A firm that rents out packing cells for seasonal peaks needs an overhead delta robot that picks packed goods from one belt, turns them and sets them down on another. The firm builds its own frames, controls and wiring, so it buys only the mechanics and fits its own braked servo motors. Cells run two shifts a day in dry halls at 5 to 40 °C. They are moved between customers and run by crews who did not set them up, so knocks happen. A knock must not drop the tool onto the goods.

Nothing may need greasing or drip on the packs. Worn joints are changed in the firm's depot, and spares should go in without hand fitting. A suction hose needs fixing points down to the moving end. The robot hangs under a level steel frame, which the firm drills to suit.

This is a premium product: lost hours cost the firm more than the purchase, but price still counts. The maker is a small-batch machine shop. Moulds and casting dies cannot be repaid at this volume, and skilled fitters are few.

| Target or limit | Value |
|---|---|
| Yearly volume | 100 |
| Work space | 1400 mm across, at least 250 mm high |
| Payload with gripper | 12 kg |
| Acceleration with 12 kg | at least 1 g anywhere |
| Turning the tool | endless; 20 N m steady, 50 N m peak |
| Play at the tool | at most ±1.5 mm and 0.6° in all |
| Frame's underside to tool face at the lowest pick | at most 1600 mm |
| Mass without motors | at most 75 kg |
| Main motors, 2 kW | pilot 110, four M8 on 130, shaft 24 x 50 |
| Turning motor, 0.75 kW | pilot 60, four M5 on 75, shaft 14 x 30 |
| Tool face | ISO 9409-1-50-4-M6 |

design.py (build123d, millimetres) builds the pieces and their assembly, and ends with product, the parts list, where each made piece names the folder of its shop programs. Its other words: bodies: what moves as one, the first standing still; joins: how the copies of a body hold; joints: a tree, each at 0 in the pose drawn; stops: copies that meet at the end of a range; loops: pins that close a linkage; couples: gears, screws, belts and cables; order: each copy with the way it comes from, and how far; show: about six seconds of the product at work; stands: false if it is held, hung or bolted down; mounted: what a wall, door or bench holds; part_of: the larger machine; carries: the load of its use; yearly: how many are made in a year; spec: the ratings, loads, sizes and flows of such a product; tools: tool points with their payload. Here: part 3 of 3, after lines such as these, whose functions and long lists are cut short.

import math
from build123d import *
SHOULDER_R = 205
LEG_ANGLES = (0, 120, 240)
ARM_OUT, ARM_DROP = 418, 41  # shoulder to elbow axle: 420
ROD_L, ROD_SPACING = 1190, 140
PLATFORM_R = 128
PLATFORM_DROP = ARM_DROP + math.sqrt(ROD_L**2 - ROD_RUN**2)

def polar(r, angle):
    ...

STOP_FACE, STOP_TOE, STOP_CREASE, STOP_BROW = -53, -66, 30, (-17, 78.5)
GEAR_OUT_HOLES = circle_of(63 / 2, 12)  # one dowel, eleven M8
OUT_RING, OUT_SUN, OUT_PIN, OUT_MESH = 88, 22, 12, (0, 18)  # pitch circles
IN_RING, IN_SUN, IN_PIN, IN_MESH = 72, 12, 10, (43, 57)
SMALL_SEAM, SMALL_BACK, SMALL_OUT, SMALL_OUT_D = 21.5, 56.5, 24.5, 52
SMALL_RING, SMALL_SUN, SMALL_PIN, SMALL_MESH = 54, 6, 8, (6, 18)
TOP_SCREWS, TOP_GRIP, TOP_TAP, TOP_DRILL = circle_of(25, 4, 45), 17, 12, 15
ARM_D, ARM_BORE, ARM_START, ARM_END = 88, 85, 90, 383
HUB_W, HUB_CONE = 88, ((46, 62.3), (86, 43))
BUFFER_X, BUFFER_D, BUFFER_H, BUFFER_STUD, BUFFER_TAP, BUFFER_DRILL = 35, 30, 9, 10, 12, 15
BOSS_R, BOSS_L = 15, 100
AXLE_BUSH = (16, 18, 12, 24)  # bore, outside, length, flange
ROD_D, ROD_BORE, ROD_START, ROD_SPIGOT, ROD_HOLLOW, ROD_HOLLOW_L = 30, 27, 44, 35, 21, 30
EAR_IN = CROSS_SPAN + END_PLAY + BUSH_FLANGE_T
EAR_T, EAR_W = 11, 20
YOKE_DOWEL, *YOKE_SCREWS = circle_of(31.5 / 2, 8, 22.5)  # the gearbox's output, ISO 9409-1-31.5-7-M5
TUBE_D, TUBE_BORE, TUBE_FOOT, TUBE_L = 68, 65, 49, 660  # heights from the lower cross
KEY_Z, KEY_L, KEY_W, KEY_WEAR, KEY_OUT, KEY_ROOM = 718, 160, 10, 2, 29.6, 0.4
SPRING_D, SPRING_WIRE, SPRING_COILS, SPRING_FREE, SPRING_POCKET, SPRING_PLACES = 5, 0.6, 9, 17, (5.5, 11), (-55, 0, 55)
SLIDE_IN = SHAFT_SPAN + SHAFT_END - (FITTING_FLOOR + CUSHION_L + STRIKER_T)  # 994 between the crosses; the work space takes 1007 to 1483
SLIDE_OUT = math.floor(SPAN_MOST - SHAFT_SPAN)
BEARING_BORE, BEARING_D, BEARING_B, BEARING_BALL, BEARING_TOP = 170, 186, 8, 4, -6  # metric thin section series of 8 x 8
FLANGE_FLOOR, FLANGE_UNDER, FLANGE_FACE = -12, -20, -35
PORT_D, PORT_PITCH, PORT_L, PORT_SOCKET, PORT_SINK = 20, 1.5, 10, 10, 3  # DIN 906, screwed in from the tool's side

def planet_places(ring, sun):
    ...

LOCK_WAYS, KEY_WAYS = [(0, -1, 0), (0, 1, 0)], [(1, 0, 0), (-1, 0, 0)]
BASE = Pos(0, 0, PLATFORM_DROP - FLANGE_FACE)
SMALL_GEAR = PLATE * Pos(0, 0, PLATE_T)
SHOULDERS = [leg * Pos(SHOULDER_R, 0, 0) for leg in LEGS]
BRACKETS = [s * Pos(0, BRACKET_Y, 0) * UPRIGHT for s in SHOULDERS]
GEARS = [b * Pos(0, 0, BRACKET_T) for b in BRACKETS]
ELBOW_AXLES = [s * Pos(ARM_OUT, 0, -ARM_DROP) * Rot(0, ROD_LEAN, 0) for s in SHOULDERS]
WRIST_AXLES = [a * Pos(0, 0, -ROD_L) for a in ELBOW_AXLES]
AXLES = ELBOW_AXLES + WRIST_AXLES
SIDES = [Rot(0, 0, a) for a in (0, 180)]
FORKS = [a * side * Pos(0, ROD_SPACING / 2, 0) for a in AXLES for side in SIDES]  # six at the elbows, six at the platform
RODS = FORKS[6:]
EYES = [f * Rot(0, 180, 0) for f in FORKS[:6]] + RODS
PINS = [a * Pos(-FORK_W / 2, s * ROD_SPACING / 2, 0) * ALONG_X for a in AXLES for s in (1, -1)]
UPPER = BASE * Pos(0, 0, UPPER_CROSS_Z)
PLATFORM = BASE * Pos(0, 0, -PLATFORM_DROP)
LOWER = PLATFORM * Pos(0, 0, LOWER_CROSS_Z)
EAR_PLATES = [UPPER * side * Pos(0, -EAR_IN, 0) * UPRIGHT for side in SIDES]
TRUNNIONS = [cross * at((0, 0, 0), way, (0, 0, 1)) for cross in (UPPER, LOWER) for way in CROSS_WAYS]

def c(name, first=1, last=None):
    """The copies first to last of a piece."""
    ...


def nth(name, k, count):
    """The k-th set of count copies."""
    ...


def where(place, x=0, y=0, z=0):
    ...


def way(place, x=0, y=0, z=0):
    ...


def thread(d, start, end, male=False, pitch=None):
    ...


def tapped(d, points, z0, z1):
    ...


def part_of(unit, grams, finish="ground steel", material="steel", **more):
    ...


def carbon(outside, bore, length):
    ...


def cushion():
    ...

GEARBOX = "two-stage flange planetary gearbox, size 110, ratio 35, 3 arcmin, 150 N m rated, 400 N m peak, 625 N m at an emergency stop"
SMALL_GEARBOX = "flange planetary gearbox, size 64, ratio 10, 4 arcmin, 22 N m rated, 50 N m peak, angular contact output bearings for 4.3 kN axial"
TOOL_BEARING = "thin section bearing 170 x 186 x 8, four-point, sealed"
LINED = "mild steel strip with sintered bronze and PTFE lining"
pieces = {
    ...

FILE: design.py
    "Gearbox front bearing": part_of(GEARBOX, 170), "Gearbox rear bearing": part_of(GEARBOX, 150), "Gearbox input bearing": part_of(GEARBOX, 115),
    "Gearbox output seal": part_of(GEARBOX, 25, "black rubber", "rubber FKM"), "Gearbox input seal": part_of(GEARBOX, 9, "black rubber", "rubber FKM"),
    "Small gearbox housing": part_of(SMALL_GEARBOX, 440, "#22229c paint"),
    "Small gearbox input housing": part_of(SMALL_GEARBOX, 230, "#9c9c9c anodised aluminium", "aluminium", threads=tapped(4, TOP_SCREWS, SMALL_BACK, SMALL_BACK - 10)),
    "Small gearbox output": part_of(SMALL_GEARBOX, 340, "blackened steel", threads=tapped(5, YOKE_SCREWS, -SMALL_OUT, 11 - SMALL_OUT)),
    "Small gearbox input": part_of(SMALL_GEARBOX, 155, "#808080 steel"), "Small gearbox planet": part_of(SMALL_GEARBOX, 37),
    "Small gearbox output bearing": part_of(SMALL_GEARBOX, 33), "Small gearbox input bearing": part_of(SMALL_GEARBOX, 18),
    "Small gearbox output seal": part_of(SMALL_GEARBOX, 6, "black rubber", "rubber FKM"), "Small gearbox input seal": part_of(SMALL_GEARBOX, 4, "black rubber", "rubber FKM"),
    "Tool bearing outer ring": part_of(TOOL_BEARING, 115, material="bearing steel"), "Tool bearing inner ring": part_of(TOOL_BEARING, 125, material="bearing steel"),
    "Arm tube": carbon(ARM_D, ARM_BORE, ARM_END - ARM_START), "Rod tube": carbon(ROD_D, ROD_BORE, ROD_L - 2 * ROD_START), "Telescope tube": carbon(TUBE_D, TUBE_BORE, TUBE_L),
    "Buffer": part_of("polyurethane stop buffer 30 x 9, 90 Shore A, on a steel plate, stud M6 x 10", 16, "#8c1010 plastic", "polyurethane", threads=[thread(6, (0, 0, 0), (0, 0, -BUFFER_STUD), True)]),
    "Push-in buffer": cushion(),
    "Axle shim": part_of("shim ring 19 x 26 x 0.3, steel, DIN 988", 0.58, "steel", "steel strip, cold rolled"),
    "Axle bush": part_of("flanged composite bush 16 x 18 x 12, flange 24", 6.3, "#2a3a8c plastic", LINED),
    "Eye bush": part_of("flanged composite bush 8 x 10 x 5.5, flange 15", 1.9, "bronze", LINED),
    "Ear bush": part_of("flanged composite bush 10 x 12 x 9, flange 18", 3.4, "bronze", LINED),
    "Pin circlip": part_of("shaft circlip DIN 471 8 x 0.8, groove 7.6 x 0.9", 0.235, "zinc steel", "spring steel", flexible=True),
    "Port plug": part_of("taper screw plug DIN906 M20x1.5, steel, hexagon socket 10", 19, "zinc steel",
                         threads=[{**thread(PORT_D, (0, 0, 0), (0, 0, -PORT_L), True, PORT_PITCH), "taper": "1:16"}]),
    "Adapter screw": {"bought": "ISO4762 M6x30", "finish": "blackened steel"},
    "Long zeroing pin": {"bought": "ISO2338 10x30", "finish": "blackened steel"}, "Short zeroing pin": {"bought": "ISO2338 10x22"},
    **{name: {"bought": size, "finish": "zinc steel"} for name, size in {
        "Plate screw": "ISO4762 M10x30", "Tie screw": "ISO4762 M12x65", "Gearbox screw": "ISO4762 M5x20",
        "Small gearbox screw": "ISO4017 M4x12", "Top adapter screw": "ISO4762 M4x25", "Hub screw": "ISO4762 M8x25", "Fork screw": "ISO4762 M6x35",
        "Yoke screw": "ISO4762 M5x16", "Ear bolt": "ISO4017 M8x25", "Tang bolt": "ISO4017 M8x25",
        "Retainer screw": "ISO10642 M4x12", "Clamp ring screw": "ISO10642 M4x16", "Lug screw": "ISO4762 M5x16",
        "Plate dowel": "ISO2338 8x20", "Hub dowel": "ISO2338 8x20", "Yoke dowel": "ISO2338 5x12", "Ear dowel": "ISO2338 4x12", "Lug dowel": "ISO2338 4x12",
        "Keeper pin": "ISO2338 3x26"}.items()},
}

LEG = (1, 2, 3)
GEAR_FIXED = ["Gearbox housing", "Gearbox input housing", "Gearbox front bearing", "Gearbox rear bearing", "Gearbox input bearing", "Gearbox output seal", "Gearbox input seal"]
OUT_RATIO, IN_RATIO, SMALL_RATIO = 1 + OUT_RING / OUT_SUN, 1 + IN_RING / IN_SUN, 1 + SMALL_RING / SMALL_SUN


def top_stop():
    """The angle at which the upper buffer's rim meets the stop plate's slanted edge."""
    edge = math.atan2(STOP_BROW[1] - STOP_CREASE, STOP_BROW[0] - STOP_FACE)
    gap = STOP_CREASE * math.cos(edge) - STOP_FACE * math.sin(edge)
    rim = (BUFFER_X + BUFFER_D / 2, HUB_W / 2 + BUFFER_H)
    return math.degrees(edge + math.asin(gap / math.hypot(*rim)) - math.atan2(rim[1], rim[0]))


SHOULDER_RANGE = [-round(top_stop(), 1), 90]
# As in every delta, the arms' ranges hang together: the work space takes -32 to 81, but not of all arms in all poses, and a buffer bounds its own arm only.
# One arm gets from buffer to buffer only while the other two stand near MID_STROKE. Elsewhere a rod or a cross comes to its end first
# (with the others level, at 75), so the controller must bound the platform's place: rod swing and shaft tilt to 40 deg, 1000 to 1490 between the crosses.
MID_STROKE = 22
ROD_SWING, SHAFT_TILT = 47, 45.5  # where metal meets; the work space takes 36 and 35


def axle_copies(k):
    return c("Tang fork", k) + c("Slotted fork", k) + c("Fork screw", k) + nth("Axle shim", k, 2) + nth("Rod pin", k, 2) + nth("Pin circlip", k, 2)


def planets(name, label, first, places, gear, carrier, drive, driver, ratio):
    """Three planets, each on its pin of the carrier."""
    for k, point in enumerate(places, first):
        bodies[f"{label} {k}"] = c(name, k)
        joints.append(hinge(f"{label} {k}", carrier, f"{label} {k}", gear * Pos(*point), (0, 0, 1)))
        couples.append({"follows": f"{label} {k}", "drive": drive, "ratio": ratio, "between": [f"{name}-{k}", driver], "unit": True})


def hinge(name, on, moves, place, axis, **more):
    return {"name": name, "type": "hinge", "on": on, "moves": moves, "at": where(place), "axis": way(place, *axis), **more}


def pin(first, second, place, axis):
    return {"between": [first, second], "at": where(place), "axis": way(place, *axis)}


X, Y, Z = (1, 0, 0), (0, 1, 0), (0, 0, 1)
bodies = {
    "frame": ["Head plate-1"],
    "platform": ["Platform-1", "Tool bearing outer ring-1", "Retainer-1", *c("Retainer screw", 1, 9), *c("Axle bush", 7, 12)],
    "drive yoke": ["Drive yoke-1", "Small gearbox output-1", "Yoke dowel-1", *c("Yoke screw", 1, len(YOKE_SCREWS)), "Ear bush-1", "Ear bush-3"],
    "upper cross": ["Cross-1", *c("Cross pin", 1, 4)],
    "inner shaft": ["Inner shaft-1", "Shaft plug-1", "Yoke block-1", *c("Tang bolt", 1, 2), *c("Ear plate", 1, 2), *c("Ear bolt", 1, 4), *c("Ear dowel", 1, 4),
                    "Ear bush-2", "Ear bush-4", "Keeper pin-1"],
    "outer tube": ["Telescope tube-1", "Tube yoke-1", "Collar sleeve-1", "Collar cap-1", "Guide bush-1", "Wiper-1", *c("Guide key", 1, 2), *c("Spring seat", 1, 2),
                   *c("Key spring", 1, 2 * len(SPRING_PLACES)), *c("Locking plug", 1, 2), "Push-in buffer-1", "Striker-1", "Vent filter-1", "Ear bush-6", "Ear bush-8"],
    "lower cross": ["Cross-2", *c("Cross pin", 5, 8)],
    "tool": ["Tool flange-1", "Tool bearing inner ring-1", "Clamp ring-1", *c("Clamp ring screw", 1, 15), *c("Tool lug", 1, 2), *c("Lug screw", 1, 4), *c("Lug dowel", 1, 4),
             "Port plug-1", "Ear bush-5", "Ear bush-7"],
    "input 4": ["Small gearbox input-1"],
}
joints, loops, couples, stops, joins = [], [], [], [], []
# The buyer's braked servos drive and hold the shoulders and axis 4. Unbraked, one arm sinks until the platform hangs lowest (from level: 25 to 30 deg)
# and meets nothing; all three sink to the linkage's dead centre at 87 deg, just short of their lower buffers. Elbows, wrists, rod pins and crosses only follow.
# A fall with 12 kg from the top of the work space frees 140 J, of which the drag of gearboxes and keys takes half. The dead centre slows the platform to rest,
# and each arm runs into its buffer with up to 25 J: 3.3 mm, 15 kN and 530 N m, an emergency stop for its gearbox. So brakes are released with the platform propped.
for k, shoulder, gear in zip(LEG, SHOULDERS, GEARS):
    bodies[f"upper arm {k}"] = [f"{name}-{k}" for name in ("Hub", "Hub cover", "Hub dowel", "Arm tube", "Elbow", "Gearbox output")] + nth("Hub screw", k, len(GEAR_OUT_HOLES) - 1) + nth("Buffer", k, 2) + nth("Axle bush", k, 2)
    bodies[f"elbow axle {k}"], bodies[f"wrist axle {k}"] = axle_copies(k), axle_copies(k + 3)
    bodies[f"first stage {k}"], bodies[f"input {k}"] = c("Gearbox first stage", k), c("Gearbox input", k)
    joints += [hinge(f"shoulder {k}", "frame", f"upper arm {k}", shoulder, Y, range=SHOULDER_RANGE, after={f"shoulder {j}": MID_STROKE for j in LEG if j != k}),
               hinge(f"elbow {k}", f"upper arm {k}", f"elbow axle {k}", ELBOW_AXLES[k - 1], Y),
               hinge(f"first stage {k}", "frame", f"first stage {k}", gear, (0, 0, -1)),
               hinge(f"input {k}", "frame", f"input {k}", gear, (0, 0, -1))]
    for j in (2 * k - 1, 2 * k):
        bodies[f"rod {j}"] = [f"Rod tube-{j}", f"Rod end-{j}", f"Rod end-{j + 6}", *nth("Eye bush", j, 2), *nth("Eye bush", j + 6, 2)]
        joints.append(hinge(f"rod {j}", f"elbow axle {k}", f"rod {j}", FORKS[j - 1], X, range=[-ROD_SWING, ROD_SWING]))
        joins += [[f"Rod end-{e}", f"Rod tube-{j}", "glue"] for e in (j, j + 6)]
    joints.append(hinge(f"wrist pin {k}", f"rod {2 * k - 1}", f"wrist axle {k}", RODS[2 * k - 2], X))
    loops.append(pin(f"rod {2 * k}", f"wrist axle {k}", RODS[2 * k - 1], X))
    if k == 1:
        joints.append(hinge("wrist", "wrist axle 1", "platform", WRIST_AXLES[0], Y))
    else:
        loops += [pin(f"wrist axle {k}", "platform", WRIST_AXLES[k - 1] * side * Pos(0, (BOSS_L - AXLE_BUSH[2]) / 2, 0), Y) for side in SIDES]
    couples += [{"follows": f"first stage {k}", "drive": f"shoulder {k}", "ratio": OUT_RATIO, "between": [f"Gearbox first stage-{k}", f"Gearbox output-{k}"], "unit": True},
                {"follows": f"input {k}", "drive": f"first stage {k}", "ratio": IN_RATIO, "between": [f"Gearbox input-{k}", f"Gearbox first stage-{k}"], "unit": True}]
    planets("Gearbox output planet", "output planet", 3 * k - 2, planet_places(OUT_RING, OUT_SUN), gear, f"upper arm {k}", f"shoulder {k}", f"Gearbox output-{k}", 2 * OUT_RING / (OUT_RING - OUT_SUN))
    planets("Gearbox input planet", "input planet", 3 * k - 2, planet_places(IN_RING, IN_SUN), gear, f"first stage {k}", f"first stage {k}", f"Gearbox first stage-{k}", 2 * IN_RING / (IN_RING - IN_SUN))
    stops += [{"joint": f"shoulder {k}", "at": end, "between": [buffer, f"Stop plate-{k}"]} for end, buffer in zip(SHOULDER_RANGE, nth("Buffer", k, 2))]
    joins += [[f"Hub-{k}", f"Arm tube-{k}", "glue"], [f"Elbow-{k}", f"Arm tube-{k}", "glue"], [f"Hub cover-{k}", f"Hub-{k}", "press"], [f"Hub dowel-{k}", f"Hub-{k}", "press"],
              [f"Long zeroing pin-{k}", f"Bracket-{k}", "press"], [f"Short zeroing pin-{k}", f"Bracket-{k}", "press"],
              *[[d, f"{name}-{k}", "press"] for d, name in zip(nth("Plate dowel", k, 3), ("Bracket", "Bracket", "Stop plate"))],
              *[[b, f"Elbow-{k}", "press"] for b in nth("Axle bush", k, 2)], *[[b, "Platform-1", "press"] for b in nth("Axle bush", k + 3, 2)]]
joints += [hinge("axis 4", "frame", "drive yoke", UPPER, Z), hinge("input 4", "frame", "input 4", SMALL_GEAR, Z),
           hinge("upper cross", "drive yoke", "upper cross", UPPER, X, range=[-SHAFT_TILT, SHAFT_TILT]),
           hinge("shaft tilt", "upper cross", "inner shaft", UPPER, Y, range=[-SHAFT_TILT, SHAFT_TILT]),
           {"name": "telescope", "type": "slide", "on": "inner shaft", "moves": "outer tube", "at": where(LOWER, z=KEY_Z), "axis": [0, 0, -1], "range": [-SLIDE_IN, SLIDE_OUT]},
           hinge("lower cross", "outer tube", "lower cross", LOWER, Y), hinge("tool", "platform", "tool", PLATFORM * Pos(0, 0, BEARING_TOP - BEARING_B / 2), Z)]
loops += [pin("lower cross", "tool", LOWER * side * Pos(EAR_IN + EAR_T / 2, 0, 0), X) for side in SIDES]
couples.append({"follows": "input 4", "drive": "axis 4", "ratio": SMALL_RATIO, "between": ["Small gearbox input-1", "Small gearbox output-1"], "unit": True})
planets("Small gearbox planet", "small planet", 1, planet_places(SMALL_RING, SMALL_SUN), SMALL_GEAR, "drive yoke", "axis 4", "Small gearbox output-1", -2 * SMALL_RING / (SMALL_RING - SMALL_SUN))
stops.append({"joint": "telescope", "at": -SLIDE_IN, "between": ["Striker-1", "Inner shaft-1"]})
FORK_COPIES = [f"{kind} fork-{k}" for k in range(1, len(AXLES) + 1) for kind in ("Tang", "Slotted")]
EAR_OF = ["Drive yoke-1", "Ear plate-2", "Drive yoke-1", "Ear plate-1", "Tool lug-1", "Tube yoke-1", "Tool lug-2", "Tube yoke-1"]
joins += [*[[b, f"Rod end-{e}", "press"] for e in range(1, 13) for b in nth("Eye bush", e, 2)], *[[f"Ear bush-{k}", ear, "press"] for k, ear in enumerate(EAR_OF, 1)],
          *[[d, "Yoke block-1", "press"] for d in c("Ear dowel", 1, 4)], *[[d, f"Tool lug-{k}", "press"] for k in (1, 2) for d in nth("Lug dowel", k, 2)],
          ["Yoke dowel-1", "Drive yoke-1", "press"], ["Keeper pin-1", "Inner shaft-1", "press"], ["Shaft plug-1", "Inner shaft-1", "glue"],
          *[[f"Rod pin-{e}", fork, "press"] for e, fork in enumerate(FORK_COPIES, 1)], *[[f"Pin circlip-{e}", f"Rod pin-{e}", "snap"] for e in range(1, 13)],
          ["Guide bush-1", "Collar cap-1", "press"],
          ["Striker-1", "Push-in buffer-1", "glue"], ["Push-in buffer-1", "Tube yoke-1", "glue"], ["Vent filter-1", "Tube yoke-1", "glue"],
          ["Collar sleeve-1", "Telescope tube-1", "glue"], ["Tube yoke-1", "Telescope tube-1", "glue"],
          ["Wiper-1", "Collar cap-1", "glue"],  # stuck under the lip, its tongues in line with the keys
          ["Shaft plug-1", "Yoke block-1", "glue"]]  # retaining compound fills the tang's play


# ---------------------------------------------------------------- order of assembly
# Tubes are bonded in fixtures: the lands centre them, and the fixture's ground pins set length and twist within 0.05 mm and 0.05 deg.
# The pins go through both eyes of a rod; into the hub's gearbox seat, its dowel hole and the elbow's bore; through the tube yoke's ears and the sleeve's plug holes.
# The shaft's plug is clocked by its tenon and stopped by the ribs' ends, and cures in vee blocks that hold the shaft by its keyways and the plug by its tang.
def put(copies, place=BASE, side=None, travel=0):
    """The copies come from that side of the place."""
    return {"put": [copies] if isinstance(copies, str) else copies, **({"from": way(place, *side), "travel": travel} if side else {})}


def inner_bush(k, out):
    """An ear's bush is brought between the ears and pressed outward."""
    return {"put": c("Ear bush", k), "path": [way(TRUNNIONS[k - 1], z=-12), [0, 0, 40 * out]]}


def axle_steps(k):
    """Each fork comes through its own bush with its shim; they meet in the boss's middle."""
    steps = []
    for j in (2 * k - 1, 2 * k):
        place = FORKS[j - 1]
        steps += [put(f"Axle bush-{j}", place, Y, 20),
                  {"group": f"fork {j}", "steps": [put(FORK_COPIES[j - 1]), put(f"Axle shim-{j}", place, (0, -1, 0), 70)]}, put(f"@fork {j}", place, Y, 70)]
    return steps + [put(f"Fork screw-{k}", FORKS[2 * k - 1], Y, 95)]


def key_steps(k):
    """The seat is held down on its springs until the sleeve takes it."""
    side = KEY_WAYS[k - 1]
    return [put(f"Guide key-{k}", BASE, side, 30), put(nth("Key spring", k, len(SPRING_PLACES)), BASE, side, 20), put(f"Spring seat-{k}", BASE, side, 10)]


def rod_steps(j):
    steps = [put(f"Rod tube-{j}")]
    for e in (j, j + 6):
        steps += [put(f"Rod end-{e}", EYES[e - 1], DOWNWARD, 45), put(f"Eye bush-{2 * e - 1}", EYES[e - 1], X, 10), put(f"Eye bush-{2 * e}", EYES[e - 1], (-1, 0, 0), 10)]
    steps = [{"group": f"rod {j}", "steps": steps}, put(f"@rod {j}", RODS[j - 1], Y, 40)]
    for e in (j, j + 6):
        steps += [put(f"Rod pin-{e}", PINS[e - 1], DOWNWARD, 29), put(f"Pin circlip-{e}", PINS[e - 1], Z, 5)]
    return steps


def cross_pins(*numbers):
    return [put(f"Cross pin-{k}", TRUNNIONS[k - 1], Z, 36) for k in numbers]


DOWNWARD = (0, 0, -1)
order = [put("Head plate-1")]
small_gearbox = [f"Small gearbox {name}-1" for name in ("housing", "input housing", "output", "input", "input bearing", "output seal", "input seal")] + c("Small gearbox planet", 1, 3) + c("Small gearbox output bearing", 1, 2)
order += [put(small_gearbox, BASE, Z, 35), put(c("Small gearbox screw", 1, 8), BASE, Z, 20), put("Top adapter-1", BASE, Z, 35), put(c("Top adapter screw", 1, 4), BASE, Z, 40)]
order += [
    {"group": "drive yoke", "steps": [put("Drive yoke-1"), put("Yoke dowel-1", BASE, Z, 15), inner_bush(1, -1), inner_bush(3, -1)]},
    put("@drive yoke", BASE, DOWNWARD, 30), put(c("Yoke screw", 1, len(YOKE_SCREWS)), BASE, DOWNWARD, 80), put("Cross-1", BASE, DOWNWARD, 40), *cross_pins(1, 3),
    {"group": "inner shaft", "steps": [put("Inner shaft-1"), put("Shaft plug-1", BASE, Z, 60),
                                       {"group": "guide", "steps": [put("Collar cap-1"), put("Wiper-1", BASE, DOWNWARD, 185), put("Guide bush-1", BASE, DOWNWARD, 185)]},
                                       put("@guide", BASE, DOWNWARD, 610), put("Keeper pin-1", BASE, X, 40), *key_steps(1), *key_steps(2)]},
    {"group": "outer tube", "steps": [put("Tube yoke-1"), inner_bush(6, -1), inner_bush(8, -1), put("Vent filter-1", BASE, Z, 50), put("Push-in buffer-1", BASE, Z, 50),
                                      put("Striker-1", BASE, Z, 20), put("Telescope tube-1", BASE, Z, 45), put("Collar sleeve-1", BASE, Z, 55)]},
    *[{"group": f"lug {k}", "steps": [put(f"Tool lug-{k}"), put(nth("Lug dowel", k, 2), BASE, DOWNWARD, 15), put(f"Ear bush-{2 * k + 3}", TRUNNIONS[2 * k + 2], DOWNWARD, 15)]} for k in (1, 2)],
    {"group": "tool", "steps": [put("Tool flange-1"), put("Port plug-1", BASE, DOWNWARD, 30), put("@lug 1", BASE, Z, 20), put("@lug 2", BASE, Z, 20), put(c("Lug screw", 1, 4), BASE, DOWNWARD, 35),
                                put(["Tool bearing outer ring-1", "Tool bearing inner ring-1"], BASE, Z, 50), put("Clamp ring-1", BASE, Z, 40),
                                put(c("Clamp ring screw", 1, 15), BASE, Z, 25), put("Cross-2", BASE, Z, 30), *cross_pins(5, 7)]},
    {"group": "platform", "steps": [put("Platform-1"), *[step for k in LEG for step in axle_steps(k + 3)]]},
    {"group": "telescope", "steps": [put("@outer tube"), put("@inner shaft", BASE, Z, 610), put("Locking plug-1", BASE, (0, -1, 0), 25), put("Locking plug-2", BASE, Y, 25),
                                     put("@tool", BASE, DOWNWARD, 40), *cross_pins(6, 8),
                                     put("@platform", BASE, Z, 1200), put("Retainer-1", BASE, DOWNWARD, 25), put(c("Retainer screw", 1, 9), BASE, DOWNWARD, 20),
                                     put("Yoke block-1", BASE, Z, 35), put("Tang bolt-1", BASE, X, 30), put("Tang bolt-2", BASE, (-1, 0, 0), 30),
                                     *[step for k, e in enumerate(EAR_PLATES, 1) for step in (put(nth("Ear dowel", k, 2), e, Z, 15), put(f"Ear plate-{k}", e, Z, 15), put(nth("Ear bolt", k, 2), e, Z, 32))],
                                     inner_bush(2, 1), inner_bush(4, 1)]},
    put("@telescope", BASE, DOWNWARD, 40), *cross_pins(2, 4),
]
for k, b in zip(LEG, BRACKETS):
    dowels = nth("Plate dowel", k, 3)
    gearbox = [f"{name}-{k}" for name in (*GEAR_FIXED, "Gearbox output", "Gearbox first stage", "Gearbox input")] + nth("Gearbox output planet", k, 3) + nth("Gearbox input planet", k, 3)
    order += [{"group": f"bracket {k}", "steps": [put(f"Bracket-{k}"), put(dowels[:2], BASE, Z, 20), put([f"Long zeroing pin-{k}", f"Short zeroing pin-{k}"], b, Z, 35)]},
              put(f"@bracket {k}", BASE, DOWNWARD, 20),
              {"group": f"stop {k}", "steps": [put(f"Stop plate-{k}"), put(dowels[2], BASE, Z, 20)]}, put(f"@stop {k}", BASE, DOWNWARD, 20),
              put(f"Spacer-{k}", BASE, DOWNWARD, 160), put(nth("Plate screw", k, 5), BASE, Z, 50), put(nth("Tie screw", k, 3), b, Z, 85),
              put(gearbox, b, Z, 45), put(nth("Gearbox screw", k, 16), b, Z, 30), put(f"Motor adapter-{k}", b, Z, 45), put(nth("Adapter screw", k, 4), b, Z, 55)]
for k, s in zip(LEG, SHOULDERS):
    order += [{"group": f"upper arm {k}", "steps": [put(f"Hub-{k}"), put(f"Hub dowel-{k}", s, (0, -1, 0), 25), put(f"Arm tube-{k}", s, X, 55), put(f"Elbow-{k}", s, X, 55),
                                                    put(f"Buffer-{2 * k - 1}", s, Z, 15), put(f"Buffer-{2 * k}", s, DOWNWARD, 15), *axle_steps(k)]},
              put(f"@upper arm {k}", s, Y, 60), put(nth("Hub screw", k, len(GEAR_OUT_HOLES) - 1), s, Y, 105), put(f"Hub cover-{k}", s, Y, 15)]
order += [step for j in range(1, 7) for step in rod_steps(j)]


# ---------------------------------------------------------------- show
def reach(x, y, drop):
    """The shoulder angles that bring the platform to x, y and that far below the shoulders."""
    angles = {}
    for k, a in zip(LEG, LEG_ANGLES):
        out, across, _ = Vector(x, y).rotate(Axis.Z, -a)
        out += PLATFORM_R - SHOULDER_R
        arm, span = math.hypot(ARM_OUT, ARM_DROP), math.hypot(out, drop)
        spread = math.acos((arm**2 + span**2 + across**2 - ROD_L**2) / (2 * arm * span))
        angles[f"shoulder {k}"] = round(math.degrees(math.atan2(drop, out) - spread - math.atan2(ARM_DROP, ARM_OUT)), 1)
    return angles


PICK, PLACE, LIFTED, LOWERED = polar(700, -15), polar(700, 165), 1000, 1300  # rim, top and floor of the work space
show = [{"move": {**reach(*point, drop), "axis 4": turn}, "seconds": seconds} for point, drop, turn, seconds in [
    (PICK, LIFTED, -90, 1), (PICK, LOWERED, -90, 0.6), (PICK, LIFTED, -90, 0.6), ((0, 0), LIFTED, 0, 0.6), (PLACE, LIFTED, 90, 0.6),
    (PLACE, LOWERED, 180, 0.7), (PLACE, LIFTED, 180, 0.6), ((0, 0), PLATFORM_DROP, 0, 1.2)]]

# The robot is sold without motors, cables and controller: the buyer's four braked servos (400 V; 2 kW at the shoulders, 0.75 kW at axis 4)
# bolt to the adapters and clamp into the gearbox inputs, and their cables, drives and stop circuit belong to his machine.
# His drives are limited to what the gearboxes bear: 11.4 N m peak and 4.3 rms at a shoulder's input, 5 and 2.2 at that of axis 4.
# That accelerates 12 kg at about 2.7 to 3.6 g in the middle of the work space and 1.6 g at its lower rim; 3 kg at 5.6 to 7 g and 3.7 g.
product = {
    "name": "Four-axis delta picker, 1400 mm, 12 kg", "yearly": 100, "part_of": "pick-and-place machine, with its frame, servo motors and controller",
    "pieces": pieces, "bodies": bodies, "joins": joins, "joints": joints, "loops": loops, "couples": couples, "stops": stops, "order": order, "show": show,
    "tools": [{"on": "Tool flange-1", "at": where(PLATFORM, z=FLANGE_FACE), "payload_kg": 12}],
    "carries": [{"on": ["Tool flange-1"], "newtons": 118}],
    "stands": False, "mounted": ["Head plate-1"],
    "spec": {"grams": 65000,  # estimate: 55 to 75 kg without motors
             "mates": [["Tool flange-1", "PCD 50"], ["Motor adapter-1", "PCD 130"], ["Top adapter-1", "PCD 75"]],
             "loads": [{"joint": "shoulder 1", "newton_metres": 400}, {"joint": "axis 4", "newton_metres": 50}]},
}
